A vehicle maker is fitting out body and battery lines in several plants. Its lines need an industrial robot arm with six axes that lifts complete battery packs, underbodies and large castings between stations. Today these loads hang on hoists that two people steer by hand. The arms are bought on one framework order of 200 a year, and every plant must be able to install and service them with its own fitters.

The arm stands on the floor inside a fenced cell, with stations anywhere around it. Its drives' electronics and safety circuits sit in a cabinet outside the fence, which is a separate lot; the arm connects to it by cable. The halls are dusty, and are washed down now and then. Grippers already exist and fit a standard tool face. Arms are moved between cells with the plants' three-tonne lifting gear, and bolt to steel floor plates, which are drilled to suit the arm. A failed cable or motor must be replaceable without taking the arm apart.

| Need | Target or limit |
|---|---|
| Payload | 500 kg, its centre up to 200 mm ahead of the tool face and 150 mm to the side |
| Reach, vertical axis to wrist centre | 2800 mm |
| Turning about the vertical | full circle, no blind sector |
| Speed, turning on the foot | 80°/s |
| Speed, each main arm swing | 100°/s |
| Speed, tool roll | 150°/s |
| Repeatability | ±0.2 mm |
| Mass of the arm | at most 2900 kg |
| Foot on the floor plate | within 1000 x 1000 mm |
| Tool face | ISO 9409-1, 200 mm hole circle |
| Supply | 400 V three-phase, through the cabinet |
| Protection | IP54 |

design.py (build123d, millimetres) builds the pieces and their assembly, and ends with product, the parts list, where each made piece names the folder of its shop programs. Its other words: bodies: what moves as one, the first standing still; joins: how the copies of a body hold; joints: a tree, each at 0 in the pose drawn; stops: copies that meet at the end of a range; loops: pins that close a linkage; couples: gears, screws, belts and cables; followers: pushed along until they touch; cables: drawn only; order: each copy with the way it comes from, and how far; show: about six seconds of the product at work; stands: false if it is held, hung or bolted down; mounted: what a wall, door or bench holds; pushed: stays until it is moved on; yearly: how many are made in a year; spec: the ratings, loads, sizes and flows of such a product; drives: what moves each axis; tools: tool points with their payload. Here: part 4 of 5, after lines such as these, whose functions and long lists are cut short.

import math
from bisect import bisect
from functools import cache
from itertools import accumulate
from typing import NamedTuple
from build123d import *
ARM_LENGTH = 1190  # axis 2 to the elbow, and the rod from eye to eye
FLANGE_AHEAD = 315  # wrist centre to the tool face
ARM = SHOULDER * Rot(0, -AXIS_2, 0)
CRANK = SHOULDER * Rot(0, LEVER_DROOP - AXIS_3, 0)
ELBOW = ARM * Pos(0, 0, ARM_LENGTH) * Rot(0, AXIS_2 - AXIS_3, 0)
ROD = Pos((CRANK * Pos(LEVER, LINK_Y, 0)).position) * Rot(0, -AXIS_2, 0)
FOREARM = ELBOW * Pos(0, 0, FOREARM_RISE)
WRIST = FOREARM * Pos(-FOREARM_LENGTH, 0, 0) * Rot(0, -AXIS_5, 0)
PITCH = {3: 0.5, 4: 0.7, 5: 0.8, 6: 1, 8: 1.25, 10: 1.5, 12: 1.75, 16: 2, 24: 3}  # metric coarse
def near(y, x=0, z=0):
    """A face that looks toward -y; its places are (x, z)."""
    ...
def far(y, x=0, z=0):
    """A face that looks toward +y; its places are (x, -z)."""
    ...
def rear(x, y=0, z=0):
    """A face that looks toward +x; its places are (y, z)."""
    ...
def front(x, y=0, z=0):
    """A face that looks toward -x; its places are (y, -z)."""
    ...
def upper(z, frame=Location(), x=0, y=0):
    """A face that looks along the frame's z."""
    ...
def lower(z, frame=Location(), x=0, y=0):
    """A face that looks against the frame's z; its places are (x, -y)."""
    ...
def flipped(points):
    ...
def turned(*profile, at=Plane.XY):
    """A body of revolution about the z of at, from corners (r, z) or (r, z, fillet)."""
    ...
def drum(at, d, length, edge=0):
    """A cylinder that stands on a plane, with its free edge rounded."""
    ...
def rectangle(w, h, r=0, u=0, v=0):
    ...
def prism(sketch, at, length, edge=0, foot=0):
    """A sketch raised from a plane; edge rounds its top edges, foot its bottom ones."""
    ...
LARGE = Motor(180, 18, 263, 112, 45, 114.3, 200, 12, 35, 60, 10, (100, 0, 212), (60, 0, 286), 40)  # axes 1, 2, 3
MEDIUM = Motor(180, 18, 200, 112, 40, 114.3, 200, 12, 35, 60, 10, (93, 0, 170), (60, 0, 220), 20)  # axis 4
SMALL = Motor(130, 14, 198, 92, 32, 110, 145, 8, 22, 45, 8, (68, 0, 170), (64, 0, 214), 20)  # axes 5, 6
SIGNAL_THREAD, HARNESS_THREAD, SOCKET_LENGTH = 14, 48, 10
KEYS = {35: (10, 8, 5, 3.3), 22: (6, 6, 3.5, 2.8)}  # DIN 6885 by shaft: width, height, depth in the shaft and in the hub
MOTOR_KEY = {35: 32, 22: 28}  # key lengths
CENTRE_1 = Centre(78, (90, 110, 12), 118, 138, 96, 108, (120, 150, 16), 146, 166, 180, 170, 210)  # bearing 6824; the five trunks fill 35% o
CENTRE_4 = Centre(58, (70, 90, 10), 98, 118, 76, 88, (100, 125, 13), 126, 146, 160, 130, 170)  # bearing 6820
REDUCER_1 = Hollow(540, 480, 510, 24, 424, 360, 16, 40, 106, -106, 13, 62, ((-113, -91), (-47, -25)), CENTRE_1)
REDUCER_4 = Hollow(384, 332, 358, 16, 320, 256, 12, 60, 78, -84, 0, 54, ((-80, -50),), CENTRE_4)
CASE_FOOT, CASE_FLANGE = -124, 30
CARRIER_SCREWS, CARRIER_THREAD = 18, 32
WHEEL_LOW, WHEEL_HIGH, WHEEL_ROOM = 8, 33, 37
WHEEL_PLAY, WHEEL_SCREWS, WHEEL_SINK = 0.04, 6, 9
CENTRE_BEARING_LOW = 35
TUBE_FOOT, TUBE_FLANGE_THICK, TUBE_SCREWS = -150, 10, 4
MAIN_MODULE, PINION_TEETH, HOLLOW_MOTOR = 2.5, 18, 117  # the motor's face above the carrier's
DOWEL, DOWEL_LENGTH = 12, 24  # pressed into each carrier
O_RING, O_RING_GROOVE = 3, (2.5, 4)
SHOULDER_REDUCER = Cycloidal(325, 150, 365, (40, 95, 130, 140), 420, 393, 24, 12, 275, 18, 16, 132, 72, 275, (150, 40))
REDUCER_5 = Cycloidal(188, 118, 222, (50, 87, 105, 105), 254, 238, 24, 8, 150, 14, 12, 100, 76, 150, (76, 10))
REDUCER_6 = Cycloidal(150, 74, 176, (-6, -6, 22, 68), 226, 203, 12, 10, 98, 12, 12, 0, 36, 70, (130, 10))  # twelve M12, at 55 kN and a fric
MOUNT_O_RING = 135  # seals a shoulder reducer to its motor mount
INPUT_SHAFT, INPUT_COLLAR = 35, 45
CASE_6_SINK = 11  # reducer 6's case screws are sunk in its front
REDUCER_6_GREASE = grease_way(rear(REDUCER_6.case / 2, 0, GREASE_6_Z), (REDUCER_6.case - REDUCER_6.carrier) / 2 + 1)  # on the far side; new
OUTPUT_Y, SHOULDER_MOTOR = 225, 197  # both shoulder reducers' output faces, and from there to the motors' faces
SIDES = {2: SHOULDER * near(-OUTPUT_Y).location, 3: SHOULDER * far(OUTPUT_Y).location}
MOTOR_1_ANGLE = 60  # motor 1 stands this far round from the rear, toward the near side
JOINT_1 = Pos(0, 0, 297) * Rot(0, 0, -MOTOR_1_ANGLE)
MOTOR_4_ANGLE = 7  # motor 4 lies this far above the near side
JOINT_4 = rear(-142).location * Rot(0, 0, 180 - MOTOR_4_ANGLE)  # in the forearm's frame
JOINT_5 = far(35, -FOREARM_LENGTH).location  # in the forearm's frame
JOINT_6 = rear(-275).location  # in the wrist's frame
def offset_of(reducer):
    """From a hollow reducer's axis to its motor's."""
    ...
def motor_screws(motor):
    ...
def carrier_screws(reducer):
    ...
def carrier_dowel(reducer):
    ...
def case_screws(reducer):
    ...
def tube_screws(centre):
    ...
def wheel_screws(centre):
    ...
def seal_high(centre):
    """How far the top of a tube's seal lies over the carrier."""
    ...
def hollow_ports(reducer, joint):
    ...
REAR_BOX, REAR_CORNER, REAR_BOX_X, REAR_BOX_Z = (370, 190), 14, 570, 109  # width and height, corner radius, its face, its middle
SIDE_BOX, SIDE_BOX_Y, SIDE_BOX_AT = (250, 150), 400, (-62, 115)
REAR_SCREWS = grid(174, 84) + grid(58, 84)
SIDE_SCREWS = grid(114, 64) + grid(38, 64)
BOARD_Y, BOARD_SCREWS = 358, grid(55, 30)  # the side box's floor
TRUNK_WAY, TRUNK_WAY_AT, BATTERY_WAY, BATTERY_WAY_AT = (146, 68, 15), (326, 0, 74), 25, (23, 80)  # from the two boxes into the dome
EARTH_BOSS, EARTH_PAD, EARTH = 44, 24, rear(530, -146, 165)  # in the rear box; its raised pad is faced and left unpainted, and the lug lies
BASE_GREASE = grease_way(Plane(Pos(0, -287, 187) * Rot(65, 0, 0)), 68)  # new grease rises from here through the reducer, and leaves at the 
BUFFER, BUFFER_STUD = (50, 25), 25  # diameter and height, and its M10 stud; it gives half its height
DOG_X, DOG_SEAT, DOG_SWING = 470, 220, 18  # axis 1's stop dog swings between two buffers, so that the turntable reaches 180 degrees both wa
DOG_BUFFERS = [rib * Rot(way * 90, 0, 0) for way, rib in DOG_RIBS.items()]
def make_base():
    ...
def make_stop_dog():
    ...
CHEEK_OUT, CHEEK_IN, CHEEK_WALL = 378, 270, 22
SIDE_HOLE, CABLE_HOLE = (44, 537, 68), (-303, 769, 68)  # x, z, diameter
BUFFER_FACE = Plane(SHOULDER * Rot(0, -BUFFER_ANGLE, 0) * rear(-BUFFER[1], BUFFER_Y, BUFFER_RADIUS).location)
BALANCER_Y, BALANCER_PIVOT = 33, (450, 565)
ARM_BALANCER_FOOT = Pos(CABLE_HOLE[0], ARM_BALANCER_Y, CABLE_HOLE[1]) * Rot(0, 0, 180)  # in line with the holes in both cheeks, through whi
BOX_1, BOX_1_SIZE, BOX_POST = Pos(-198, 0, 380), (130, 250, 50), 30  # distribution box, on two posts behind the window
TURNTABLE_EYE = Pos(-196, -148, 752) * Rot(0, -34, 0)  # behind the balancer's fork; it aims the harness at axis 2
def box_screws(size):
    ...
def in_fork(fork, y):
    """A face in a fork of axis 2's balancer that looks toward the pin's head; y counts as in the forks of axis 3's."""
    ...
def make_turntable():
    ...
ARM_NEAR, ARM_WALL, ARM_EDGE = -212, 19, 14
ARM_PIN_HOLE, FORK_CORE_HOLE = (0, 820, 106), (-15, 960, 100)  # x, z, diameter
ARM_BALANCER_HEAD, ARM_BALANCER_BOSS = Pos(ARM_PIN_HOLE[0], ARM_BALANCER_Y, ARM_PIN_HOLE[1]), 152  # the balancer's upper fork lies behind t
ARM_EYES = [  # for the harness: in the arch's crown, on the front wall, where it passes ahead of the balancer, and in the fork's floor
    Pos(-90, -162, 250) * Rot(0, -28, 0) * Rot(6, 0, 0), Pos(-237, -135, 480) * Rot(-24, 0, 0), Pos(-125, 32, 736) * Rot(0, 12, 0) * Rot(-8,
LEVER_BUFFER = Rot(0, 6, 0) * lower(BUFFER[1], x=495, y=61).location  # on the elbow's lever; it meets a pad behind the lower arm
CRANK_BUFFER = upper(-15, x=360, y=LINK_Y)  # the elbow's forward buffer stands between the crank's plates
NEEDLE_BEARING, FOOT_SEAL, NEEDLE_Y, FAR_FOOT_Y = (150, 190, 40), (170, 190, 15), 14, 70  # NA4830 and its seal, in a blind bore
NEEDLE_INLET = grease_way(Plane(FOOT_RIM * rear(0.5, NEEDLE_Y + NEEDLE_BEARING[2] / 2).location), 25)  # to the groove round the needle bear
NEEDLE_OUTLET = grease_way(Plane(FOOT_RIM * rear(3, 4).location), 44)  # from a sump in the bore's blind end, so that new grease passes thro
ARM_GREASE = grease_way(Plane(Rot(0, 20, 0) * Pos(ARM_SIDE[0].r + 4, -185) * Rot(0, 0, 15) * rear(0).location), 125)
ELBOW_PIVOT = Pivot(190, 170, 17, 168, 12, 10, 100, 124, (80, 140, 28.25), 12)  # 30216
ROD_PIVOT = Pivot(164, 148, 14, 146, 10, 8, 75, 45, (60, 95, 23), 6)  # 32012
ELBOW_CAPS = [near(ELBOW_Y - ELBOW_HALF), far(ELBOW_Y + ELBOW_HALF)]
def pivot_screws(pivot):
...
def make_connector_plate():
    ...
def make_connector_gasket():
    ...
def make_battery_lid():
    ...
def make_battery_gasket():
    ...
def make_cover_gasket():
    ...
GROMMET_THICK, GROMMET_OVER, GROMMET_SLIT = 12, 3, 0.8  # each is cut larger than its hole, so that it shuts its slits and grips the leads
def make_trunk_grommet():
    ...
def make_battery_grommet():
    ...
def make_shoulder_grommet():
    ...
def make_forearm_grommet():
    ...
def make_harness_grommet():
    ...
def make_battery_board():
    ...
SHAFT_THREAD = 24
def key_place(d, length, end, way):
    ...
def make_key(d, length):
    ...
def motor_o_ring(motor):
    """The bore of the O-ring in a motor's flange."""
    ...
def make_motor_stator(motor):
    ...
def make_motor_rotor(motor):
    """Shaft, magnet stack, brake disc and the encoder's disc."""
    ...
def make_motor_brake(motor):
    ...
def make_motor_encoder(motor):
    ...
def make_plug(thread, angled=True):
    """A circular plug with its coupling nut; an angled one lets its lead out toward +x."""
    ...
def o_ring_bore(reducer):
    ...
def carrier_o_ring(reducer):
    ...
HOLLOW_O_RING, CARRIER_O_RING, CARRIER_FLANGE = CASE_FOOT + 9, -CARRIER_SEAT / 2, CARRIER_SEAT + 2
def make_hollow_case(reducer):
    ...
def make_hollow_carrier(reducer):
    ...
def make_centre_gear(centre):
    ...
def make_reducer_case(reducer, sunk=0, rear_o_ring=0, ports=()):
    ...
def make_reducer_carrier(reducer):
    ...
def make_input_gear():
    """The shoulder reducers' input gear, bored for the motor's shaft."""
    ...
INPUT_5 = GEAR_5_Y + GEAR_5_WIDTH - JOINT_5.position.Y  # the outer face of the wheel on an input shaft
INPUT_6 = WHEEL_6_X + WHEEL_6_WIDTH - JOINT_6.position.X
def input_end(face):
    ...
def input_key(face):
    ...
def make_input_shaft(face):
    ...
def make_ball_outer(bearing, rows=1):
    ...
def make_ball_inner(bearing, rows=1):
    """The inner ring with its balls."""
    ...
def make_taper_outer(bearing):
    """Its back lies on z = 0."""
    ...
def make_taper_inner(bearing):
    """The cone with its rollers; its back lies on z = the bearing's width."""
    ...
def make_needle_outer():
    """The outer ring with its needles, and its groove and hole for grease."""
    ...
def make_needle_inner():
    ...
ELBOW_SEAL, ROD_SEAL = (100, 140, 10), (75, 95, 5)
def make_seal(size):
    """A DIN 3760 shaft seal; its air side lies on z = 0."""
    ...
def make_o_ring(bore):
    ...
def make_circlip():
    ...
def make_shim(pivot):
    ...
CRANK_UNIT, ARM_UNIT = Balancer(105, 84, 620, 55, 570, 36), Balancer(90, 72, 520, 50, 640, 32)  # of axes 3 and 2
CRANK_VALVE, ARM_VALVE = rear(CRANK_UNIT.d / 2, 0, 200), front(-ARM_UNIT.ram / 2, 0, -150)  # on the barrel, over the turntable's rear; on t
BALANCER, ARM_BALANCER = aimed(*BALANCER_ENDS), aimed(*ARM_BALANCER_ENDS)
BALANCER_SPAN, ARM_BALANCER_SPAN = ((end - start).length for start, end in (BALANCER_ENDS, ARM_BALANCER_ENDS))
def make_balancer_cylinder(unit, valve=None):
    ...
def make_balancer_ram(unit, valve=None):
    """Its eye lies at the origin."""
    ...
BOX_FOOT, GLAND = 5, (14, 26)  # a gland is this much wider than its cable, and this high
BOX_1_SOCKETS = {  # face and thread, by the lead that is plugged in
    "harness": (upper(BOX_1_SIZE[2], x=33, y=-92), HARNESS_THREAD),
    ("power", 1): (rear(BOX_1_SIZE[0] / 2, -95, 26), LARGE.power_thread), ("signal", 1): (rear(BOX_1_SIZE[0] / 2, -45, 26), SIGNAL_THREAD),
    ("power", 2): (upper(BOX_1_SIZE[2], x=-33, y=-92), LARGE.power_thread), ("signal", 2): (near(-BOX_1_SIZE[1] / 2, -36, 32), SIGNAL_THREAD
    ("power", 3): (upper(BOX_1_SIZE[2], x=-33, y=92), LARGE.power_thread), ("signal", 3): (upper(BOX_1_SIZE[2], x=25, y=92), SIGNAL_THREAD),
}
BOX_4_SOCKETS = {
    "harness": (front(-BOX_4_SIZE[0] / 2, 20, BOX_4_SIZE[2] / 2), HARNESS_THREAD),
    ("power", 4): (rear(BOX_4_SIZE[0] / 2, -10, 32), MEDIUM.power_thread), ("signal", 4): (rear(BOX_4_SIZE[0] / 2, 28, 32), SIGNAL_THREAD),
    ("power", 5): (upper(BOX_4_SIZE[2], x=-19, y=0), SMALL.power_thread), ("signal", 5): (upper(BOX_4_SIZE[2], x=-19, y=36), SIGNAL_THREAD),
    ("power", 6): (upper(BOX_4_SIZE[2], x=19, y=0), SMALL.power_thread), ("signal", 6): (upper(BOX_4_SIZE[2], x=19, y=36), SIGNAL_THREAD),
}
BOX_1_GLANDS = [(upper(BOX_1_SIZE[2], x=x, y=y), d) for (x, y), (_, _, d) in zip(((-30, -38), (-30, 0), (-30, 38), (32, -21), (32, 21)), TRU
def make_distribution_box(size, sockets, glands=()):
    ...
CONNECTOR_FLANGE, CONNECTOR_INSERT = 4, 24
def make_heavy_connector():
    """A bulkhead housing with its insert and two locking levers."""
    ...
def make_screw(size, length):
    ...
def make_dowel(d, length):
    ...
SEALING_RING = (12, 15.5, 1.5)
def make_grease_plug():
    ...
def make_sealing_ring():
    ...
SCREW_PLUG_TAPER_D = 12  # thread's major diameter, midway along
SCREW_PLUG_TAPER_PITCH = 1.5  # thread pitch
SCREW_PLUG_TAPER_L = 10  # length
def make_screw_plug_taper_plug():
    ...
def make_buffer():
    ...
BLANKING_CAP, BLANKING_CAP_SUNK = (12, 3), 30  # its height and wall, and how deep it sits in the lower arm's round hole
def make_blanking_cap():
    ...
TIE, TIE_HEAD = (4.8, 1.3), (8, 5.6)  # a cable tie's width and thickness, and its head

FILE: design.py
def make_cable_tie():
    """Drawn tight over the leads in a guide's channel, at the origin, and round that guide's foot, toward +x."""
    span = TIE_Z - TIE_SAG - GUIDE_FOOT
    with BuildPart() as tie:
        with BuildSketch(Plane.XZ):
            with Locations((span / 2, 0)):
                RectangleRounded(span + 2 * TIE[1], GUIDE_THICK + 2 * TIE[1], TIE[1])
                Rectangle(span, GUIDE_THICK, mode=Mode.SUBTRACT)
        extrude(amount=TIE[0] / 2, both=True)
        add(prism(rectangle(TIE_HEAD[0], TIE_HEAD[0], 1.5, span / 2), upper(GUIDE_THICK / 2), TIE_HEAD[1]))
    return tie.part


LUG_THICK, LUG_BARREL, LUG_LENGTH = 1.5, 7, 24


def make_earth_lug():
    """A crimped cable lug; its barrel points to -y."""
    with BuildPart() as lug:
        with BuildSketch():
            Circle(5.5)
            Rectangle(LUG_BARREL - 1, 12, align=(Align.CENTER, Align.MAX))
            Circle(3.2, mode=Mode.SUBTRACT)
        extrude(amount=LUG_THICK)
        add(turned((2.25, 10), (LUG_BARREL / 2, 10), (LUG_BARREL / 2, LUG_LENGTH), (2.25, LUG_LENGTH), at=near(0, 0, LUG_BARREL / 2 + 0.2)))
    return lug.part


LOCK_WASHER, LOCK_TEETH = (6.4, 11, 0.7), 12  # DIN 6798 A, pressed flat


def make_lock_washer():
    bore, outside, thick = LOCK_WASHER
    with BuildPart() as washer:
        with BuildSketch():
            Circle(outside / 2)
            Circle(bore / 2, mode=Mode.SUBTRACT)
            with PolarLocations(outside / 2, LOCK_TEETH):
                Rectangle(2.4, 0.5, mode=Mode.SUBTRACT)
        extrude(amount=thick)
    return washer.part


def make_standoff():
    with BuildPart() as standoff:
        with BuildSketch():
            RegularPolygon(2.75, 6, major_radius=False)
        extrude(amount=STANDOFF)
        add(drum(lower(0), 3, 6))
        add(drum(lower(STANDOFF), 3, 6), mode=Mode.SUBTRACT)
    return standoff.part


# ---------------------------------------------------------------- places
def on(frame, face, points=((0, 0),)):
    """The places of things that stand on a face of a piece."""
    return [frame * face.location * Pos(u, v) for u, v in points]


def lifted(frame, z, turn=0):
    return frame * Pos(0, 0, z) * Rot(0, 0, turn)


WORLD = Location()
HOLLOWS = {1: JOINT_1, 4: FOREARM * JOINT_4}
REDUCERS = {1: REDUCER_1, 2: SHOULDER_REDUCER, 3: SHOULDER_REDUCER, 4: REDUCER_4, 5: REDUCER_5, 6: REDUCER_6}
CASES = {**HOLLOWS, **SIDES, 5: FOREARM * JOINT_5, 6: WRIST * JOINT_6}
CARRIERS = {**CASES, 2: ARM * near(-OUTPUT_Y).location, 3: CRANK * far(OUTPUT_Y).location, 5: WRIST * far(JOINT_5.position.Y).location}
MOTOR_TYPES = {1: LARGE, 2: LARGE, 3: LARGE, 4: MEDIUM, 5: SMALL, 6: SMALL}
MOTOR_SEATS = {axis: HOLLOWS[axis] * Pos(offset_of(REDUCERS[axis]), 0, HOLLOW_MOTOR) for axis in HOLLOWS}
MOTORS = {1: lifted(MOTOR_SEATS[1], 0, MOTOR_1_ANGLE), 2: lifted(SIDES[2], SHOULDER_MOTOR, -90), 3: lifted(SIDES[3], SHOULDER_MOTOR, 90), 4: lifted(MOTOR_SEATS[4], 0, MOTOR_4_ANGLE - 90),
          5: FOREARM * near(PLATE_5_Y, MOTOR_5_X).location, 6: lifted(WRIST * MOTOR_6.location, 0, 90)}
ROTORS = {**MOTORS, **{axis: lifted(seat, 0, 180 / PINION_TEETH) for axis, seat in MOTOR_SEATS.items()}, 6: lifted(WRIST * MOTOR_6.location, 0, 180 / GEARS_6[1])}  # a gap toward each wheel
MOTOR_KEYS = {axis: ROTORS[axis] * key_place(motor.shaft, MOTOR_KEY[motor.shaft], -motor.shaft_length, -1) for axis, motor in MOTOR_TYPES.items()}
PLUG_TURNS = {1: (180, 180), 2: (-90, 0), 3: (-90, 180), 4: (180, 180), 5: (0, 0), 6: (20, 20)}  # where the power and encoder leads leave
POWER_PLUGS = {axis: lifted(MOTORS[axis] * rear(*motor.power).location, 0, PLUG_TURNS[axis][0]) for axis, motor in MOTOR_TYPES.items()}
SIGNAL_PLUGS = {axis: lifted(MOTORS[axis] * rear(*motor.signal).location, 0, PLUG_TURNS[axis][1]) for axis, motor in MOTOR_TYPES.items()}

ELBOW_PINS = [ARM * Pos(0, 0, ARM_LENGTH) * cap.location for cap in ELBOW_CAPS]
ROD_PINS = [CRANK * cap.location for cap in CRANK_CAPS] + [ELBOW * cap.location for cap in LEVER_CAPS]
BALANCER_PINS = [near(PIN_HEAD_Y, *BALANCER_PIVOT).location, *[in_fork(fork, PIN_HEAD_Y).location for fork in (ARM_BALANCER_FOOT, ARM * ARM_BALANCER_HEAD)]]
CRANK_PIN, CRANK_JOURNAL = CRANK * near(PIN_HEAD_Y, EYE.X, EYE.Z).location, CRANK * near(JOURNAL_Y).location
BLANKING_PLACE = ARM * near(ARM_NEAR + BLANKING_CAP_SUNK, *ARM_PIN_HOLE[:2]).location
BUFFERS = [BUFFER_FACE.location, ELBOW * LEVER_BUFFER, CRANK * CRANK_BUFFER.location, *DOG_BUFFERS]
DOG_STUD = Pos(DOG_X, 0, DOG_SEAT)
DOG_PLACE = lifted(DOG_STUD, STUD_COLLAR_TOP)
NEEDLE_PLACE = ARM * far(NEEDLE_Y).location
PLATE_PLACE, COVER_GASKET, STUD_PLACE = (FOREARM * face.location for face in (far(PLATE_5_Y, MOTOR_5_X), far(JOINT_FACE), far(JOINT_FACE, IDLER_X)))
COVER_PLACE = lifted(COVER_GASKET, GASKET_SET)
IDLER_PLACE = FOREARM * far(GEAR_5_Y, IDLER_X).location
END_WASHERS = [lifted(CASES[5], INPUT_5), lifted(IDLER_PLACE, CIRCLIP_Z), lifted(CASES[6], INPUT_6), lifted(DOG_STUD, STUD_TOP)]
WHEEL_5_PLACE, WHEEL_6_PLACE = (END_WASHERS[k] * Rot(180, 0, 0) for k in (0, 2))
INPUT_KEYS = [CASES[5] * key_place(*input_key(INPUT_5)), CASES[6] * key_place(*input_key(INPUT_6))]
FLANGE_PLACE = WRIST * front(-FLANGE_AHEAD).location
GUIDES = [WRIST * face(WRIST_HUB_Y[0] - GUIDE_THICK / 2).location for face in (near, far)]
TIES = [GUIDES[0] * Pos(x, TIE_Z - TIE_SAG) * Rot(0, 0, -90) for x in TIE_XS]
CONNECTOR_GASKET, BATTERY_GASKET = rear(REAR_BOX_X, 0, REAR_BOX_Z).location, far(SIDE_BOX_Y, *SIDE_BOX_AT).location
CONNECTOR_PLATE, BATTERY_LID = lifted(CONNECTOR_GASKET, GASKET_SET), lifted(BATTERY_GASKET, GASKET_SET)
BOARD_PLACE = far(BOARD_Y + STANDOFF, *SIDE_BOX_AT).location
BOXES = [BOX_1, ELBOW * BOX_4]
BOX_PLUGS = {lead: box * face.location for box, sockets in zip(BOXES, (BOX_1_SOCKETS, BOX_4_SOCKETS)) for lead, (face, _) in sockets.items() if lead != "harness"}
HARNESS_PLUGS = [lifted(box * sockets["harness"][0].location, 0, turn) for box, sockets, turn in zip(BOXES, (BOX_1_SOCKETS, BOX_4_SOCKETS), (0, 90))]
HARNESS_GROMMETS = [lifted(eye, -GROMMET_THICK / 2) for eye in (TURNTABLE_EYE, *[ARM * eye for eye in ARM_EYES], ELBOW * HOUSING_EYE)]
TAPER_PLUG_PROUD = 3  # its taper is tight in the parallel thread at this height
GREASE_WAYS = [(WORLD, BASE_GREASE), (CRANK, CRANK_GREASE), (FOREARM, FOREARM_GREASE), (ARM, ARM_GREASE), (ARM, NEEDLE_INLET), (ARM, NEEDLE_OUTLET), (WRIST, WRIST_GREASE), (CASES[6], REDUCER_6_GREASE)]
TAPER_PLUGS = [frame * port.face.offset(TAPER_PLUG_PROUD).location for frame, port in GREASE_WAYS]
GREASE_PORTS = {1: (HOLLOWS[1], hollow_ports(REDUCER_1, WORLD)), 2: (SIDES[2], MOUNT_PORTS), 3: (SIDES[3], MOUNT_PORTS), 4: (HOLLOWS[4], hollow_ports(REDUCER_4, WORLD)),
                5: (COVER_PLACE, COVER_PORTS), 6: (WRIST, WRIST_PORTS)}
GREASE_PLUGS = [place for frame, ports in GREASE_PORTS.values() for place in on(frame, ports.face, ports.points)]
MOTOR_O_RINGS = {axis: lifted(place, O_RING_GROOVE[0] - O_RING / 2) for axis, place in MOTORS.items()}
TRUNK_GROMMET, BATTERY_GROMMET = rear(*TRUNK_WAY_AT).location, far(BOARD_Y - GROMMET_THICK - 2, *BATTERY_WAY_AT).location
SHOULDER_GROMMETS = [face(side * (CHEEK_OUT - GROMMET_THICK - 4), *CABLE_HOLE[:2]).location for face, side in ((near, -1), (far, 1))]
FOREARM_GROMMET = FOREARM * rear(CLAMP_RIB + (CLAMP_RIB_THICK - GROMMET_THICK) / 2).location


def bearing_place(pivot, cap):
    return lifted(cap, -pivot.shoulder - pivot.bearing[2])


def seal_place(pivot, cap):
    return lifted(cap, pivot.seal - pivot.shoulder) * Rot(180, 0, 0)


def dowel_place(axis):
    return CARRIERS[axis] * Pos(*carrier_dowel(REDUCERS[axis])[0], -DOWEL_LENGTH / 2)


class Screws(NamedTuple):
    """A set of ISO 4762 screws, class 12.9, torqued with medium thread lock. Only the earth screw is class 8.8, zinc-plated and set without it."""
    size: int
    length: int
    places: list


def on_each(frames, face, points=((0, 0),)):
    return [place for frame in frames for place in on(frame, face, points)]


def on_hollows(face, pattern):
    return [place for axis, joint in HOLLOWS.items() for place in on(joint, face, pattern(REDUCERS[axis].centre))]


SCREWS = {
    "Tube screw": Screws(8, 20, on_hollows(upper(TUBE_FOOT + TUBE_FLANGE_THICK), tube_screws)),
    "Wheel screw": Screws(8, 30, on_hollows(upper(WHEEL_HIGH - WHEEL_SINK), wheel_screws)),
    "Base case screw": Screws(12, 40, on(CASES[1], upper(REDUCER_1.seat + CASE_FLANGE - REDUCER_1.sink), case_screws(REDUCER_1))),
    "Turntable screw": Screws(16, 90, on(CASES[1], upper(REDUCER_1.head_seat), carrier_screws(REDUCER_1))),
    "Forearm case screw": Screws(12, 55, on(CASES[4], upper(REDUCER_4.seat + CASE_FLANGE), case_screws(REDUCER_4))),
    "Elbow housing screw": Screws(12, 80, on(CASES[4], upper(REDUCER_4.head_seat), carrier_screws(REDUCER_4))),
    "Pinion screw": Screws(10, 60, on_each([ROTORS[1], ROTORS[4]], lower(DRIVE_PINION.span[0] + LARGE.shaft_screw + 1))),
    "Motor screw": Screws(12, 35, on_each([MOTORS[1], MOTORS[4]], upper(LARGE.flange), motor_screws(LARGE))),
    "Shoulder carrier screw": Screws(16, 160, on_each([CARRIERS[2], CARRIERS[3]], upper(SHOULDER_REDUCER.head_seat), carrier_screws(SHOULDER_REDUCER))),
    "Shoulder case screw": Screws(12, 80, on_each(SIDES.values(), upper(MOUNT_RIM), case_screws(SHOULDER_REDUCER))),
    "Shoulder motor screw": Screws(12, 45, on_each([MOTORS[2], MOTORS[3]], upper(LARGE.flange), motor_screws(LARGE))),
    "Balancer screw": Screws(12, 100, on_each(BALANCER_PINS, upper(PIN_SCREW_SEAT))),
    "Crank pin screw": Screws(12, 150, on(CRANK_PIN, upper(PIN_SCREW_SEAT))),
    "Journal screw": Screws(12, 70, on(CRANK_JOURNAL, JOURNAL_HOLES.face, JOURNAL_SCREWS)),
    "Elbow cap screw": Screws(10, 25, on_each(ELBOW_PINS, upper(-ELBOW_PIVOT.screw), pivot_screws(ELBOW_PIVOT))),
    "Rod cap screw": Screws(8, 20, on_each(ROD_PINS, upper(-ROD_PIVOT.screw), pivot_screws(ROD_PIVOT))),
    "Cheek case screw": Screws(8, 35, on(CASES[5], upper(REDUCER_5.levels[2]), case_screws(REDUCER_5))),
    "Wrist screw": Screws(12, 120, on(CARRIERS[5], upper(REDUCER_5.head_seat), carrier_screws(REDUCER_5))),
    "Motor plate screw": Screws(6, 20, on(PLATE_PLACE, upper(PLATE_5_THICK - PLATE_5_SINK), PLATE_5_SCREWS)),
    "End screw": Screws(10, 25, on_each(END_WASHERS, upper(END_WASHER_THICK))),
    "Cover screw": Screws(8, 35, on(COVER_PLACE, upper(COVER_SCREW_SEAT), COVER_SCREWS)),
    "Wrist case screw": Screws(10, 35, on(CASES[6], lower(REDUCER_6.levels[1] + CASE_6_SINK), case_screws(REDUCER_6))),
    "Tilt pinion screw": Screws(8, 25, on(ROTORS[5], lower(PINION_5.span[0] + SMALL.shaft_screw + 1))),
    "Flange pinion screw": Screws(8, 60, on(ROTORS[6], lower(PINION_6.span[0] + SMALL.shaft_screw + 1))),
    "Wrist motor screw": Screws(8, 25, on_each([MOTORS[5], MOTORS[6]], upper(SMALL.flange), motor_screws(SMALL))),
    "Flange screw": Screws(12, 35, on(FLANGE_PLACE, upper(FLANGE_SCREW_SEAT), carrier_screws(REDUCER_6))),
    "Guide screw": Screws(8, 40, on(WRIST, near(WRIST_HUB_Y[0] - GUIDE_THICK + GUIDE_SINK), GUIDE_SCREWS + flipped(GUIDE_SCREWS))),
    "Box screw": Screws(6, 16, [place for box, size in zip(BOXES, (BOX_1_SIZE, BOX_4_SIZE)) for place in on(box, upper(BOX_FOOT), box_screws(size))]),
    "Connector plate screw": Screws(6, 16, on(CONNECTOR_PLATE, upper(PANEL_THICK), REAR_SCREWS)),
    "Battery lid screw": Screws(6, 16, on(BATTERY_LID, upper(PANEL_THICK), SIDE_SCREWS)),
    "Connector screw": Screws(4, 8, on(CONNECTOR_PLATE, upper(PANEL_THICK + CONNECTOR_FLANGE), CONNECTOR_POINTS)),
    "Earth screw": Screws(6, 12, on(WORLD, EARTH.offset(LUG_THICK + LOCK_WASHER[2]))),
    "Board screw": Screws(3, 6, on(BOARD_PLACE, upper(BOARD_THICK), BOARD_SCREWS)),
}


def screws(name):
    size, length, places = SCREWS[name]
    return [place * make_screw(size, length) for place in places]


def copies(piece, places):
    return [place * piece for place in places]


def of_axes(places, *axes):
    return [places[axis] for axis in axes]


def at_boxes(kind, *axes):
    return [BOX_PLUGS[kind, axis] for axis in axes]


if __name__ == "__main__":
    assembly = Compound(children=[
        WORLD * make_base(),  # Base-1
        WORLD * make_turntable(),  # Turntable-1
        ARM * make_lower_arm(),  # Lower arm-1
        CRANK * make_crank(),  # Crank-1
        ROD * make_rod(),  # Rod-1
        ELBOW * make_elbow_housing(),  # Elbow housing-1
        FOREARM * make_forearm(),  # Forearm-1
        WRIST * make_wrist_body(),  # Wrist body-1
        FLANGE_PLACE * make_tool_flange(),  # Tool flange-1
        lifted(FLANGE_PLACE, -FLANGE_RECESS_DEPTH - LID_THICK) * make_flange_cap(),  # Flange cap-1
        *copies(make_cable_guide(), GUIDES),  # Cable guide
        COVER_GASKET * make_cover_gasket(),  # Cover gasket-1
        COVER_PLACE * make_gear_cover(),  # Gear cover-1
        PLATE_PLACE * make_motor_plate(),  # Motor plate-1
        *copies(make_motor_mount(), SIDES.values()),  # Motor mount
        *copies(make_shoulder_dome(), SIDES.values()),  # Shoulder dome
        *copies(make_elbow_pin(), ELBOW_PINS),  # Elbow pin
        *copies(make_rod_pin(), ROD_PINS),  # Rod pin
        *copies(make_balancer_pin(), BALANCER_PINS),  # Balancer pin
        CRANK_PIN * make_crank_pin(),  # Crank pin-1
        CRANK_JOURNAL * make_crank_journal(),  # Crank journal-1
        HOLLOWS[1] * make_base_cable_tube(),  # Base cable tube-1
        HOLLOWS[4] * make_cable_tube(),  # Cable tube-1
        HOLLOWS[1] * make_wheel_1(),  # Turntable wheel-1
        HOLLOWS[4] * make_wheel_4(),  # Forearm wheel-1
        *copies(make_drive_pinion(), of_axes(ROTORS, 1, 4)),  # Drive pinion
        ROTORS[5] * make_pinion_5(),  # Tilt pinion-1
        lifted(IDLER_PLACE, 0, 180 / GEARS_5[1]) * make_idler(),  # Idler-1
        *copies(make_idler_stud(), [STUD_PLACE, DOG_STUD]),  # Idler stud
        DOG_PLACE * make_stop_dog(),  # Stop dog-1
        WHEEL_5_PLACE * make_wheel_5(),  # Tilt wheel-1
        ROTORS[6] * make_pinion_6(),  # Flange pinion-1
        WHEEL_6_PLACE * make_wheel_6(),  # Flange wheel-1
        *copies(make_end_washer(), END_WASHERS),  # End washer
        CONNECTOR_GASKET * make_connector_gasket(),  # Connector gasket-1
        CONNECTOR_PLATE * make_connector_plate(),  # Connector plate-1
        BATTERY_GASKET * make_battery_gasket(),  # Battery gasket-1
        BATTERY_LID * make_battery_lid(),  # Battery lid-1
        TRUNK_GROMMET * make_trunk_grommet(),  # Trunk clamp grommet-1
        BATTERY_GROMMET * make_battery_grommet(),  # Battery grommet-1
        *copies(make_shoulder_grommet(), SHOULDER_GROMMETS),  # Shoulder grommet
        FOREARM_GROMMET * make_forearm_grommet(),  # Forearm clamp grommet-1
        *copies(make_harness_grommet(), HARNESS_GROMMETS),  # Harness clamp grommet
        BOARD_PLACE * make_battery_board(),  # Battery board-1
        *copies(make_motor_stator(LARGE), of_axes(MOTORS, 1, 2, 3)),  # Large motor stator
        *copies(make_motor_rotor(LARGE), of_axes(ROTORS, 1, 2, 3)),  # Large motor rotor
        *copies(make_motor_brake(LARGE), of_axes(MOTORS, 1, 2, 3)),  # Large motor brake
        *copies(make_motor_encoder(LARGE), of_axes(MOTORS, 1, 2, 3)),  # Large motor encoder
        MOTORS[4] * make_motor_stator(MEDIUM),  # Medium motor stator-1
        ROTORS[4] * make_motor_rotor(MEDIUM),  # Medium motor rotor-1
        MOTORS[4] * make_motor_brake(MEDIUM),  # Medium motor brake-1
        MOTORS[4] * make_motor_encoder(MEDIUM),  # Medium motor encoder-1
        *copies(make_motor_stator(SMALL), of_axes(MOTORS, 5, 6)),  # Small motor stator
        *copies(make_motor_rotor(SMALL), of_axes(ROTORS, 5, 6)),  # Small motor rotor
        *copies(make_motor_brake(SMALL), of_axes(MOTORS, 5, 6)),  # Small motor brake
        *copies(make_motor_encoder(SMALL), of_axes(MOTORS, 5, 6)),  # Small motor encoder
        *copies(make_key(LARGE.shaft, MOTOR_KEY[LARGE.shaft]), of_axes(MOTOR_KEYS, 1, 2, 3, 4)),  # Motor key
        *copies(make_key(SMALL.shaft, MOTOR_KEY[SMALL.shaft]), of_axes(MOTOR_KEYS, 5, 6)),  # Small motor key
        *copies(make_key(INPUT_SHAFT, MOTOR_KEY[INPUT_SHAFT]), INPUT_KEYS),  # Input key
        *copies(make_plug(LARGE.power_thread), of_axes(POWER_PLUGS, 1, 2, 3)),  # Large power plug
        *copies(make_plug(SMALL.power_thread), of_axes(POWER_PLUGS, 4, 6)),  # Power plug
        *copies(make_plug(SIGNAL_THREAD), of_axes(SIGNAL_PLUGS, 1, 2, 3, 4, 6)),  # Encoder plug
        *copies(make_plug(LARGE.power_thread, False), at_boxes("power", 1, 2, 3)),  # Straight large power plug
        *copies(make_plug(SMALL.power_thread, False), [POWER_PLUGS[5], *at_boxes("power", 4, 5, 6)]),  # Straight power plug
        *copies(make_plug(SIGNAL_THREAD, False), [SIGNAL_PLUGS[5], *at_boxes("signal", *MOTORS)]),  # Straight encoder plug
        HARNESS_PLUGS[0] * make_plug(HARNESS_THREAD, False),  # Harness plug-1
        HARNESS_PLUGS[1] * make_plug(HARNESS_THREAD),  # Angled harness plug-1
        CASES[1] * make_hollow_case(REDUCER_1),  # Base reducer case-1
        CASES[1] * make_hollow_carrier(REDUCER_1),  # Base reducer carrier-1
        CASES[1] * make_centre_gear(CENTRE_1),  # Base reducer centre gear-1
        CASES[4] * make_hollow_case(REDUCER_4),  # Forearm reducer case-1
        CASES[4] * make_hollow_carrier(REDUCER_4),  # Forearm reducer carrier-1
        CASES[4] * make_centre_gear(CENTRE_4),  # Forearm reducer centre gear-1
        *copies(make_reducer_case(SHOULDER_REDUCER, rear_o_ring=MOUNT_O_RING), SIDES.values()),  # Shoulder reducer case
        *copies(make_reducer_carrier(SHOULDER_REDUCER), of_axes(CARRIERS, 2, 3)),  # Shoulder reducer carrier
        *copies(make_input_gear(), [lifted(ROTORS[axis], -SHOULDER_MOTOR) for axis in SIDES]),  # Shoulder reducer input gear
        CASES[5] * make_reducer_case(REDUCER_5),  # Tilt reducer case-1
        CARRIERS[5] * make_reducer_carrier(REDUCER_5),  # Tilt reducer carrier-1
        CASES[5] * make_input_shaft(INPUT_5),  # Tilt reducer input shaft-1
        CASES[6] * make_reducer_case(REDUCER_6, CASE_6_SINK, ports=[REDUCER_6_GREASE]),  # Flange reducer case-1
        CASES[6] * make_reducer_carrier(REDUCER_6),  # Flange reducer carrier-1
        CASES[6] * make_input_shaft(INPUT_6),  # Flange reducer input shaft-1
        lifted(CASES[1], HOLLOW_O_RING) * make_o_ring(o_ring_bore(REDUCER_1)),  # Base O-ring-1
        lifted(CASES[4], HOLLOW_O_RING) * make_o_ring(o_ring_bore(REDUCER_4)),  # Forearm O-ring-1
        lifted(CASES[1], CARRIER_O_RING) * make_o_ring(carrier_o_ring(REDUCER_1)),  # Base carrier O-ring-1
        lifted(CASES[4], CARRIER_O_RING) * make_o_ring(carrier_o_ring(REDUCER_4)),  # Forearm carrier O-ring-1
        *copies(make_o_ring(o_ring_bore(SHOULDER_REDUCER)), [lifted(side, z) for z in (SHOULDER_REDUCER.o_ring, MOUNT_O_RING) for side in SIDES.values()]),  # Shoulder O-ring
        lifted(CASES[5], REDUCER_5.o_ring) * make_o_ring(o_ring_bore(REDUCER_5)),  # Tilt O-ring-1
        lifted(CASES[6], REDUCER_6.o_ring) * make_o_ring(o_ring_bore(REDUCER_6)),  # Flange O-ring-1
        *copies(make_o_ring(motor_o_ring(LARGE)), of_axes(MOTOR_O_RINGS, 1, 2, 3, 4)),  # Motor O-ring
        *copies(make_o_ring(motor_o_ring(SMALL)), of_axes(MOTOR_O_RINGS, 5, 6)),  # Small motor O-ring
        *copies(make_dowel(DOWEL, DOWEL_LENGTH), [dowel_place(axis) for axis in REDUCERS]),  # Carrier dowel
        lifted(CASES[1], CENTRE_BEARING_LOW) * make_ball_outer(CENTRE_1.bearing),  # Base centre bearing outer-1
        lifted(CASES[1], CENTRE_BEARING_LOW) * make_ball_inner(CENTRE_1.bearing),  # Base centre bearing inner-1
        lifted(CASES[4], CENTRE_BEARING_LOW) * make_ball_outer(CENTRE_4.bearing),  # Centre bearing outer-1
        lifted(CASES[4], CENTRE_BEARING_LOW) * make_ball_inner(CENTRE_4.bearing),  # Centre bearing inner-1
        lifted(IDLER_PLACE, IDLER_SHOULDER) * make_ball_outer(IDLER_BEARING, 2),  # Idler bearing outer-1
        lifted(IDLER_PLACE, IDLER_SHOULDER) * make_ball_inner(IDLER_BEARING, 2),  # Idler bearing inner-1
        lifted(IDLER_PLACE, CIRCLIP_Z) * make_circlip(),  # Idler circlip-1
        NEEDLE_PLACE * make_needle_outer(),  # Needle bearing outer-1
        NEEDLE_PLACE * make_needle_inner(),  # Needle bearing inner-1
        *copies(make_taper_outer(ELBOW_PIVOT.bearing), [bearing_place(ELBOW_PIVOT, pin) for pin in ELBOW_PINS]),  # Elbow bearing cup

        *copies(make_taper_inner(ELBOW_PIVOT.bearing), [bearing_place(ELBOW_PIVOT, pin) for pin in ELBOW_PINS]),  # Elbow bearing cone
        *copies(make_taper_outer(ROD_PIVOT.bearing), [bearing_place(ROD_PIVOT, pin) for pin in ROD_PINS]),  # Rod bearing cup
        *copies(make_taper_inner(ROD_PIVOT.bearing), [bearing_place(ROD_PIVOT, pin) for pin in ROD_PINS]),  # Rod bearing cone
        *copies(make_shim(ELBOW_PIVOT), [lifted(pin, -ELBOW_PIVOT.shoulder) for pin in ELBOW_PINS]),  # Elbow shim
        *copies(make_shim(ROD_PIVOT), [lifted(pin, -ROD_PIVOT.shoulder) for pin in ROD_PINS]),  # Rod shim
        ARM * near(FAR_FOOT_Y).location * make_seal(FOOT_SEAL),  # Foot seal-1
        *copies(make_seal(ELBOW_SEAL), [seal_place(ELBOW_PIVOT, pin) for pin in ELBOW_PINS]),  # Elbow seal
        *copies(make_seal(ROD_SEAL), [seal_place(ROD_PIVOT, pin) for pin in ROD_PINS]),  # Rod seal
        lower(seal_high(CENTRE_1), CASES[1]).location * make_seal(CENTRE_1.seal),  # Base tube seal-1
        lower(seal_high(CENTRE_4), CASES[4]).location * make_seal(CENTRE_4.seal),  # Tube seal-1
        *copies(make_sealing_ring(), GREASE_PLUGS),  # Sealing ring
        *copies(make_grease_plug(), [lifted(place, SEALING_RING[2]) for place in GREASE_PLUGS]),  # Grease plug
        *copies(make_screw_plug_taper_plug(), TAPER_PLUGS),  # Grease inlet plug
        BALANCER * make_balancer_cylinder(CRANK_UNIT, CRANK_VALVE),  # Balancer cylinder-1
        lifted(BALANCER, BALANCER_SPAN) * make_balancer_ram(CRANK_UNIT),  # Balancer ram-1
        ARM_BALANCER * make_balancer_cylinder(ARM_UNIT),  # Arm balancer cylinder-1
        lifted(ARM_BALANCER, ARM_BALANCER_SPAN) * make_balancer_ram(ARM_UNIT, ARM_VALVE),  # Arm balancer ram-1
        BLANKING_PLACE * make_blanking_cap(),  # Blanking cap-1
        *copies(make_buffer(), BUFFERS),  # Buffer
        *copies(make_cable_tie(), TIES),  # Cable tie
        BOXES[0] * make_distribution_box(BOX_1_SIZE, BOX_1_SOCKETS, BOX_1_GLANDS),  # Distribution box-1
        BOXES[1] * make_distribution_box(BOX_4_SIZE, BOX_4_SOCKETS),  # Elbow distribution box-1
        *copies(make_heavy_connector(), on(CONNECTOR_PLATE, upper(PANEL_THICK), CONNECTORS)),  # Base connector
        EARTH.location * make_earth_lug(),  # Earth lug-1
        lifted(EARTH.location, LUG_THICK) * make_lock_washer(),  # Earth lock washer-1
        *copies(make_standoff(), on(BOARD_PLACE, upper(-STANDOFF), BOARD_SCREWS)),  # Stand-off
        *screws("Tube screw"),  # Tube screw
        *screws("Wheel screw"),  # Wheel screw
        *screws("Base case screw"),  # Base case screw
        *screws("Turntable screw"),  # Turntable screw
        *screws("Forearm case screw"),  # Forearm case screw
        *screws("Elbow housing screw"),  # Elbow housing screw
        *screws("Pinion screw"),  # Pinion screw
        *screws("Motor screw"),  # Motor screw
        *screws("Shoulder carrier screw"),  # Shoulder carrier screw
        *screws("Shoulder case screw"),  # Shoulder case screw
        *screws("Shoulder motor screw"),  # Shoulder motor screw
        *screws("Balancer screw"),  # Balancer screw
        *screws("Crank pin screw"),  # Crank pin screw
        *screws("Journal screw"),  # Journal screw
        *screws("Elbow cap screw"),  # Elbow cap screw
        *screws("Rod cap screw"),  # Rod cap screw
        *screws("Cheek case screw"),  # Cheek case screw
        *screws("Wrist screw"),  # Wrist screw
        *screws("Motor plate screw"),  # Motor plate screw
        *screws("End screw"),  # End screw
        *screws("Cover screw"),  # Cover screw
        *screws("Wrist case screw"),  # Wrist case screw
        *screws("Tilt pinion screw"),  # Tilt pinion screw
        *screws("Flange pinion screw"),  # Flange pinion screw
        *screws("Wrist motor screw"),  # Wrist motor screw
        *screws("Flange screw"),  # Flange screw
        *screws("Guide screw"),  # Guide screw
        *screws("Box screw"),  # Box screw
        *screws("Connector plate screw"),  # Connector plate screw
        *screws("Battery lid screw"),  # Battery lid screw
        *screws("Connector screw"),  # Connector screw
        *screws("Earth screw"),  # Earth screw
        *screws("Board screw"),  # Board screw
    ])


# ---------------------------------------------------------------- product
def spot(frame, x=0, y=0, z=0):
    return [round(v, 3) for v in (frame * Pos(x, y, z)).position]


def way(frame, x=0, y=0, z=1):
    return [round(v, 6) for v in ((frame * Pos(x, y, z)).position - frame.position).normalized()]


def named(piece, *numbers):
    return [f"{piece}-{number}" for number in numbers or (1,)]


def share(name, part=1, parts=1):
    """The copies of a set of screws, or one of its equal shares."""
    count = len(SCREWS[name].places) // parts
    return named(name, *range((part - 1) * count + 1, part * count + 1))


def made(folder, material, finish):
    return {"folder": folder, "material": material, "finish": finish}


def bought(name, material, finish, grams, threads=()):
    return {"bought": name, "material": material, "finish": finish, "grams": grams, **({"threads": list(threads)} if threads else {})}


def thread(male, d, face, depth, points=((0, 0),), pitch=0):
    """Threads that run from a face against its z."""
    return [{"male": male, "d": d, "pitch": pitch or PITCH[d], "from": spot(face.location, u, v), "to": spot(face.location, u, v, -depth)} for u, v in points]


def socket_thread(at, d):
    return thread(True, d, rear(*at).offset(SOCKET_LENGTH), SOCKET_LENGTH, pitch=1)


def motor_pieces(size, motor, name, grams):
    return {
        f"{size} motor stator": bought(name, "aluminium frame, laminations and windings", BLACK, grams[0]),
        f"{size} motor rotor": bought(name, "steel shaft and magnets", "ground steel", grams[1], thread(False, motor.shaft_screw, lower(-motor.shaft_length), SHAFT_THREAD)),
        f"{size} motor brake": bought(name, "steel", BLACK, grams[2], socket_thread(motor.power, motor.power_thread)),
        f"{size} motor encoder": bought(name, "aluminium", BLACK, grams[3], socket_thread(motor.signal, SIGNAL_THREAD)),
    }


def plug_piece(name, d, grams):
    return bought(name, "zinc", BLACK, grams, thread(False, d, lower(0), SOCKET_LENGTH, pitch=1))


def hollow_pieces(place, reducer, name, grams):
    return {
        f"{place} reducer case": bought(name, "hardened steel", "blackened steel", grams[0]),
        f"{place} reducer carrier": bought(name, "hardened steel", "ground steel", grams[1], thread(False, reducer.carrier_screw, upper(0), CARRIER_THREAD, carrier_screws(reducer))),
        f"{place} reducer centre gear": bought(name, "hardened steel", "ground steel", grams[2], thread(False, 8, upper(WHEEL_LOW), 18, wheel_screws(reducer.centre))),
    }


def bearing_pieces(outer, inner, name, grams):
    return {piece: bought(name, "bearing steel 100Cr6", "ground steel", mass) for piece, mass in zip((outer, inner), grams)}


def key_piece(d, length):
    width, height = KEYS[d][:2]
    return bought(f"parallel key DIN6885 A {width} x {height} x {length}, steel C45", "steel C45", "bright steel", round(width * height * length * 0.0073, 1))


def seal_piece(size, grams):
    return bought("rotary shaft seal {} x {} x {}, type A, nbr".format(*size), "rubber", RUBBER, grams)


def o_ring_piece(bore):
    return {"bought": f"ORING {bore:g}x{O_RING}"}


def shim_piece(pivot, grams):
    return bought(f"shim ring DIN988 {pivot.bearing[0]} x {pivot.shank} x {SHIM}", "spring steel", "bright steel", grams)


def input_thread(face):
    return thread(False, 10, upper(input_end(face)), SHAFT_THREAD)


def box_piece(name, grams, sockets):
    threads = [found for face, d in sockets.values() for found in thread(True, d, face.offset(SOCKET_LENGTH), SOCKET_LENGTH, pitch=1)]
    return bought(name, "aluminium", "dark grey paint", grams, threads)


WHITE, BLACK, DARK, RUBBER = "white paint", "black paint", "blackened steel", "black rubber"
IRON, GEAR_STEEL, PIN_STEEL = "ductile iron", "case-hardening steel 16MnCr5", "alloy steel 42CrMo4"
SHOULDER_UNIT = "cycloidal reducer, 8000 N m rated, 35000 N m momentary, ratio 248, with main bearings and seal"
TILT_UNIT = "cycloidal reducer, 2900 N m, ratio 101, with main bearings and seal"
FLANGE_UNIT = "cycloidal reducer, 1225 N m, ratio 41, with main bearings, seal and grease inlet"
SERVO = "with 24 V brake, absolute encoder and PTC thermal protector"
BALANCER_UNIT = "nitrogen balancer cylinder, 28 kN at 120 bar extended, rising to 45 kN, stroke 390, with hollow ram, bushed eyes, charging and bleed valve and 400 bar gauge"
ARM_BALANCER_UNIT = "nitrogen balancer cylinder, 42 kN at 215 bar extended, rising to 64 kN, stroke 300, with hollow ram, bushed eyes, charging and bleed valve and 400 bar gauge"

PIECES = {
    "Base": made("base", IRON, WHITE),
    "Turntable": made("turntable", IRON, WHITE),
    "Lower arm": made("lower_arm", IRON, WHITE),
    "Crank": made("crank", IRON, WHITE),
    "Rod": made("rod", IRON, WHITE),
    "Elbow housing": made("elbow_housing", IRON, WHITE),
    "Forearm": made("forearm", IRON, WHITE),
    "Wrist body": made("wrist_body", IRON, WHITE),
    "Tool flange": made("tool_flange", "steel C45", DARK),
    "Flange cap": made("flange_cap", "steel C45", DARK),
    "Cable guide": made("cable_guide", "aluminium 6061-T6", "dark grey anodised aluminium"),
    "Cover gasket": made("cover_gasket", "rubber NBR", RUBBER),
    "Gear cover": made("gear_cover", "aluminium A356", WHITE),
    "Motor plate": made("motor_plate", "steel C45", DARK),
    "Motor mount": made("motor_mount", IRON, WHITE),
    "Shoulder dome": made("shoulder_dome", "aluminium A356", WHITE),
    "Elbow pin": made("elbow_pin", PIN_STEEL, WHITE),
    "Rod pin": made("rod_pin", PIN_STEEL, WHITE),
    "Balancer pin": made("balancer_pin", PIN_STEEL, DARK),
    "Crank pin": made("crank_pin", PIN_STEEL, DARK),
    "Crank journal": made("crank_journal", "steel C45", "bright steel"),
    "Base cable tube": made("base_cable_tube", "steel C45", "bright steel"),
    "Cable tube": made("cable_tube", "steel C45", "bright steel"),
    "Turntable wheel": made("turntable_wheel", GEAR_STEEL, "steel"),
    "Forearm wheel": made("forearm_wheel", GEAR_STEEL, "steel"),
    "Drive pinion": made("drive_pinion", GEAR_STEEL, "steel"),
    "Tilt pinion": made("tilt_pinion", GEAR_STEEL, "steel"),
    "Idler": made("idler", GEAR_STEEL, "steel"),
    "Idler stud": made("idler_stud", PIN_STEEL, "bright steel"),
    "Tilt wheel": made("tilt_wheel", GEAR_STEEL, "steel"),
    "Flange pinion": made("flange_pinion", GEAR_STEEL, "steel"),
    "Flange wheel": made("flange_wheel", GEAR_STEEL, "steel"),
    "End washer": made("end_washer", PIN_STEEL, "steel"),
    "Stop dog": made("stop_dog", PIN_STEEL, WHITE),
    "Connector gasket": made("connector_gasket", "rubber EPDM", RUBBER),
    "Connector plate": {**made("connector_plate", "mild steel S235", WHITE), "threads": thread(False, 4, upper(PANEL_THICK), PANEL_THICK, CONNECTOR_POINTS)},
    "Battery gasket": made("battery_gasket", "rubber EPDM", RUBBER),
    "Battery lid": made("battery_lid", "mild steel S235", WHITE),
    "Trunk clamp grommet": made("trunk_grommet", "rubber EPDM", RUBBER),
    "Battery grommet": made("battery_grommet", "rubber EPDM", RUBBER),
    "Shoulder grommet": made("shoulder_grommet", "rubber EPDM", RUBBER),
    "Forearm clamp grommet": made("forearm_grommet", "rubber EPDM", RUBBER),
    "Harness clamp grommet": made("harness_grommet", "rubber EPDM", RUBBER),
    "Battery board": made("battery_board", "FR4", "green"),
    **motor_pieces("Large", LARGE, f"AC servo motor 180 frame, 400 V 7.5 kW, 48 N m to 1500 rpm, 144 N m peak, to 4500 rpm by field weakening, {SERVO}", (19000, 9000, 4200, 800)),
    **motor_pieces("Medium", MEDIUM, f"AC servo motor 180 frame, 400 V 4.4 kW, 28 N m, 71 N m peak, to 3000 rpm, {SERVO}", (12200, 6000, 4000, 800)),
    **motor_pieces("Small", SMALL, f"AC servo motor 130 frame, 400 V 3 kW, 14 N m, 43 N m peak, to 3500 rpm, {SERVO}", (7000, 3200, 2300, 500)),
    "Motor key": key_piece(LARGE.shaft, MOTOR_KEY[LARGE.shaft]),
    "Small motor key": key_piece(SMALL.shaft, MOTOR_KEY[SMALL.shaft]),
    "Input key": key_piece(INPUT_SHAFT, MOTOR_KEY[INPUT_SHAFT]),
    "Large power plug": plug_piece("angled servo power plug M40, keyed, 6 poles, 630 V 75 A", LARGE.power_thread, 380),
    "Power plug": plug_piece("angled servo power plug, keyed, 6 poles, 630 V 30 A", SMALL.power_thread, 90),
    "Encoder plug": plug_piece("angled encoder plug, keyed, 10 poles, 60 V 2 A", SIGNAL_THREAD, 45),
    "Straight large power plug": plug_piece("straight servo power plug M40, keyed, 6 poles, 630 V 75 A", LARGE.power_thread, 320),
    "Harness plug": plug_piece("straight hybrid plug, keyed, 48 poles, 630 V 30 A on its 12 power poles", HARNESS_THREAD, 450),
    "Angled harness plug": plug_piece("angled hybrid plug, keyed, 48 poles, 630 V 30 A on its 12 power poles", HARNESS_THREAD, 520),
    "Straight power plug": plug_piece("straight servo power plug, keyed, 6 poles, 630 V 30 A", SMALL.power_thread, 70),
    "Straight encoder plug": plug_piece("straight encoder plug, keyed, 10 poles, 60 V 2 A", SIGNAL_THREAD, 35),
    **hollow_pieces("Base", REDUCER_1, "hollow cycloidal reducer, 4900 N m, ratio 36, with taper roller main bearings for 75 kN m of tilt and 150 momentary, and seal", (58000, 110000, 9500)),
    **hollow_pieces("Forearm", REDUCER_4, "hollow cycloidal reducer, 2900 N m, ratio 36, with main bearings and seal", (18500, 43000, 6000)),
    "Shoulder reducer case": bought(SHOULDER_UNIT, "hardened steel", "blackened steel", 24000),
    "Shoulder reducer carrier": bought(SHOULDER_UNIT, "hardened steel", "ground steel", 88000),
    "Shoulder reducer input gear": bought(SHOULDER_UNIT, "hardened steel", "ground steel", 2300),
    "Tilt reducer case": bought(TILT_UNIT, "hardened steel", "blackened steel", 5800),
    "Tilt reducer carrier": bought(TILT_UNIT, "hardened steel", "ground steel", 22000),
    "Tilt reducer input shaft": bought(TILT_UNIT, "hardened steel", "ground steel", 1300, input_thread(INPUT_5)),
    "Flange reducer case": bought(FLANGE_UNIT, "hardened steel", WHITE, 6000, thread(False, 12, REDUCER_6_GREASE.face, REDUCER_6_GREASE.thread_depth, pitch=1.5)),
    "Flange reducer carrier": bought(FLANGE_UNIT, "hardened steel", "ground steel", 8500, thread(False, 12, lower(0), 24, carrier_screws(REDUCER_6))),
    "Flange reducer input shaft": bought(FLANGE_UNIT, "hardened steel", "ground steel", 1000, input_thread(INPUT_6)),
    **{f"{place} O-ring": o_ring_piece(o_ring_bore(REDUCERS[axis])) for place, axis in (("Base", 1), ("Shoulder", 2), ("Forearm", 4), ("Tilt", 5), ("Flange", 6))},
    **{f"{place} carrier O-ring": o_ring_piece(carrier_o_ring(REDUCERS[axis])) for place, axis in (("Base", 1), ("Forearm", 4))},
    "Motor O-ring": o_ring_piece(motor_o_ring(LARGE)),
    "Small motor O-ring": o_ring_piece(motor_o_ring(SMALL)),
    "Carrier dowel": {"bought": f"ISO2338 {DOWEL}x{DOWEL_LENGTH}"},
    **bearing_pieces("Base centre bearing outer", "Base centre bearing inner", "thin section bearing 120 x 150 x 16, radial, 28.9 kN", (250, 290)),
    **bearing_pieces("Centre bearing outer", "Centre bearing inner", "thin section bearing 100 x 125 x 13, radial, 18.3 kN", (142, 165)),
    **bearing_pieces("Idler bearing outer", "Idler bearing inner", "double-row angular contact ball bearing 3205, 25 x 52 x 20.6", (95, 85)),
    "Idler circlip": bought("bore circlip DIN 472 52 x 2, groove 55 x 2.15", "spring steel", "blackened spring steel", 8.8),
    "Needle bearing outer": bought("needle roller bearing RNA4830, 165 x 190 x 40, with lubricating groove and hole", "bearing steel 100Cr6", "ground steel", 1600),
    "Needle bearing inner": bought("inner ring IR 150 x 165 x 40 for a needle roller bearing", "bearing steel 100Cr6", "ground steel", 1150),
    **bearing_pieces("Elbow bearing cup", "Elbow bearing cone", "ISO 355 tapered roller bearing 30216, cup and cone", (528, 1072)),
    **bearing_pieces("Rod bearing cup", "Rod bearing cone", "ISO 355 tapered roller bearing 32012, cup and cone", (120, 440)),
    "Elbow shim": shim_piece(ELBOW_PIVOT, 21),
    "Rod shim": shim_piece(ROD_PIVOT, 12),
    "Foot seal": seal_piece(FOOT_SEAL, 95),
    "Elbow seal": seal_piece(ELBOW_SEAL, 110),
    "Rod seal": seal_piece(ROD_SEAL, 22),
    "Base tube seal": seal_piece(CENTRE_1.seal, 70),
    "Tube seal": seal_piece(CENTRE_4.seal, 48),
    "Sealing ring": bought("copper sealing ring DIN7603 A 12 x 15.5 x 1.5", "copper", "copper", 1),
    "Grease plug": bought("screw plug DIN908 M12x1.5, steel, hexagon socket 6", "mild steel S235", "zinc steel", 13.4, thread(True, 12, upper(0), 12, pitch=1.5)),
    "Balancer cylinder": bought(BALANCER_UNIT, "steel", BLACK, 17600),
    "Balancer ram": bought(BALANCER_UNIT, "steel", BLACK, 8800),
    "Arm balancer cylinder": bought(ARM_BALANCER_UNIT, "steel", BLACK, 11600),
    "Arm balancer ram": bought(ARM_BALANCER_UNIT, "steel", BLACK, 9000),
    "Blanking cap": bought("push-in blanking cap for a 106 bore, EPDM", "rubber", "white plastic", 50),
    "Grease inlet plug": bought("taper screw plug DIN906 M12x1.5, steel, hexagon socket 6", "mild steel S235", DARK, 6.9,
                                [{**found, "taper": "1:16"} for found in thread(True, SCREW_PLUG_TAPER_D, upper(0), SCREW_PLUG_TAPER_L, pitch=SCREW_PLUG_TAPER_PITCH)]),
    "Buffer": bought("polyurethane stop buffer 50 x 25 with stud M10 x 25", "rubber", "white plastic", 110, thread(True, 10, upper(0), BUFFER_STUD)),
    "Cable tie": bought("UV-stabilised black tie strap, 4.8 wide, nylon, drawn tight and cut flush", "pa66", "black plastic", 1.45),
    "Distribution box": box_piece("distribution box 250 x 130 x 50 with seven keyed sockets and five torsion-proof trunk tails, 630 V 75 A, IP67", 2700, BOX_1_SOCKETS),
    "Elbow distribution box": box_piece("distribution box 110 x 76 x 64 with seven keyed sockets, 630 V 30 A, IP67", 900, BOX_4_SOCKETS),
    "Base connector": bought("heavy-duty bulkhead connector, size 24 B, keyed, with modular insert, 690 V 100 A", "aluminium", "light grey paint", 420),
    "Earth lug": bought("bare cable lug DIN46234 6-10, for 10 mm2", "copper", "tin", 3),
    "Earth lock washer": bought("serrated lock washer DIN6798 A 6.4", "spring steel", "zinc steel", 0.3),
    "Stand-off": bought("brass board spacer M3 x 8 with stud", "brass", "brass", 1.78, thread(True, 3, upper(0), 6) + thread(False, 3, upper(STANDOFF), 6)),
    **{name: {"bought": f"ISO4762 M{size}x{length}", "finish": "zinc steel" if name == "Earth screw" else DARK} for name, (size, length, _) in SCREWS.items()},
}

MOTOR_COPIES = {1: ("Large", 1), 2: ("Large", 2), 3: ("Large", 3), 4: ("Medium", 1), 5: ("Small", 1), 6: ("Small", 2)}
KEY_COPIES = {**{axis: f"Motor key-{axis}" for axis in (1, 2, 3, 4)}, 5: "Small motor key-1", 6: "Small motor key-2"}
O_RING_COPIES = {**{axis: f"Motor O-ring-{axis}" for axis in (1, 2, 3, 4)}, 5: "Small motor O-ring-1", 6: "Small motor O-ring-2"}
PLUG_COPIES = {**{axis: [f"Large power plug-{axis}", f"Encoder plug-{axis}"] for axis in (1, 2, 3)}, 4: ["Power plug-1", "Encoder plug-4"],
               5: ["Straight power plug-1", "Straight encoder plug-1"], 6: ["Power plug-2", "Encoder plug-5"]}
BOX_COPIES = ["Distribution box-1", "Elbow distribution box-1"]
BOX_PLUG_COPIES = [  # each box's plugs, with their places
    {"Harness plug-1": HARNESS_PLUGS[0],
     **{f"Straight large power plug-{axis}": BOX_PLUGS["power", axis] for axis in (1, 2, 3)}, **{f"Straight encoder plug-{axis + 1}": BOX_PLUGS["signal", axis] for axis in (1, 2, 3)}},
    {"Angled harness plug-1": HARNESS_PLUGS[1],
     **{f"Straight power plug-{axis - 2}": BOX_PLUGS["power", axis] for axis in (4, 5, 6)}, **{f"Straight encoder plug-{axis + 1}": BOX_PLUGS["signal", axis] for axis in (4, 5, 6)}},
]


def motor_part(axis, part):
    size, number = MOTOR_COPIES[axis]
    return f"{size} motor {part}-{number}"


def stator(axis):
    return [motor_part(axis, part) for part in ("stator", "brake", "encoder")]


def rotor(axis):
    return [motor_part(axis, "rotor"), KEY_COPIES[axis]]


def greased(piece, axis):
    return named(piece, 2 * axis - 1, 2 * axis)


def drive_fittings(axis):
    """What stands still round one axis's gear room: motor, plugs, O-ring and grease ports."""
    return [*stator(axis), *PLUG_COPIES[axis], O_RING_COPIES[axis], *greased("Sealing ring", axis), *greased("Grease plug", axis)]


def pivot_pin(kind, number, count):
    return [f"{kind} pin-{number}", f"{kind} shim-{number}", f"{kind} bearing cone-{number}", *share(f"{kind} cap screw", number, count)]


def pivot_eye(kind, *numbers):
    return named(f"{kind} bearing cup", *numbers) + named(f"{kind} seal", *numbers)


def centre_part(number, part):
    """The first hollow joint, in the base, has a larger tube, seal and bearing than the second."""
    return f"Base {part}-1" if number == 1 else f"{part.capitalize()}-1"


def carrier_fittings(number):
    """What the casting over a hollow reducer holds."""
    return [centre_part(number, "centre bearing outer"), centre_part(number, "tube seal"), BOX_COPIES[number - 1], *share("Box screw", number, 2), *BOX_PLUG_COPIES[number - 1]]


BODIES = {
    "base": ["Base-1"],
    "stop dog": ["Stop dog-1"],
    "turntable": ["Turntable-1", "Base reducer carrier-1", "Base carrier O-ring-1", "Carrier dowel-1", *share("Turntable screw"), *carrier_fittings(1), *share("Motor screw", 1, 2),
                  *[copy for axis in (1, 2, 3) for copy in drive_fittings(axis)], *named("Shoulder O-ring", 1, 2, 3, 4),
                  *[copy for piece in ("Motor mount", "Shoulder dome", "Shoulder reducer case", "Shoulder grommet") for copy in named(piece, 1, 2)],
                  *share("Shoulder case screw"), *share("Shoulder motor screw"), *named("Balancer pin", 1, 2), *named("Balancer screw", 1, 2), "Buffer-1", "Harness clamp grommet-1"],
    "lower arm": ["Lower arm-1", "Shoulder reducer carrier-1", "Carrier dowel-2", *share("Shoulder carrier screw", 1, 2), "Needle bearing outer-1", "Foot seal-1",
                  *pivot_pin("Elbow", 1, 2), *pivot_pin("Elbow", 2, 2), "Balancer pin-3", "Balancer screw-3", "Blanking cap-1", *named("Grease inlet plug", 4, 5, 6), *named("Harness clamp grommet", 2, 3, 4)],
    "crank": ["Crank-1", "Shoulder reducer carrier-2", "Carrier dowel-3", *share("Shoulder carrier screw", 2, 2), "Needle bearing inner-1",
              *pivot_pin("Rod", 1, 4), *pivot_pin("Rod", 2, 4), "Crank pin-1", "Crank pin screw-1", "Crank journal-1", *share("Journal screw"), "Grease inlet plug-2", "Buffer-3"],
    "rod": ["Rod-1", *pivot_eye("Rod", 1, 2, 3, 4)],
    "balancer cylinder": ["Balancer cylinder-1"],
    "balancer ram": ["Balancer ram-1"],
    "arm balancer cylinder": ["Arm balancer cylinder-1"],
    "arm balancer ram": ["Arm balancer ram-1"],
    "elbow housing": ["Elbow housing-1", *pivot_eye("Elbow", 1, 2), *pivot_pin("Rod", 3, 4), *pivot_pin("Rod", 4, 4), "Forearm reducer carrier-1", "Carrier dowel-4", *share("Elbow housing screw"),
                      "Forearm carrier O-ring-1", *carrier_fittings(2), *drive_fittings(4), *share("Motor screw", 2, 2), "Buffer-2", "Harness clamp grommet-5"],
    "forearm": ["Forearm-1", "Forearm reducer case-1", "Forearm O-ring-1", *share("Forearm case screw"), "Cable tube-1", *share("Tube screw", 2, 2), "Tilt reducer case-1", "Tilt O-ring-1",
                *share("Cheek case screw"), "Motor plate-1", *share("Motor plate screw"), *drive_fittings(5), *share("Wrist motor screw", 1, 2),
                "Idler stud-1", "Idler bearing inner-1", "End washer-2", "End screw-2", "Cover gasket-1", "Gear cover-1", *share("Cover screw"), "Forearm clamp grommet-1", "Grease inlet plug-3"],
    "wrist": ["Wrist body-1", "Tilt reducer carrier-1", "Carrier dowel-5", *share("Wrist screw"), "Flange reducer case-1", "Flange O-ring-1", *share("Wrist case screw"),
              *drive_fittings(6), *share("Wrist motor screw", 2, 2), *named("Cable guide", 1, 2), *share("Guide screw"), *named("Cable tie", 1, 2), *named("Grease inlet plug", 7, 8)],
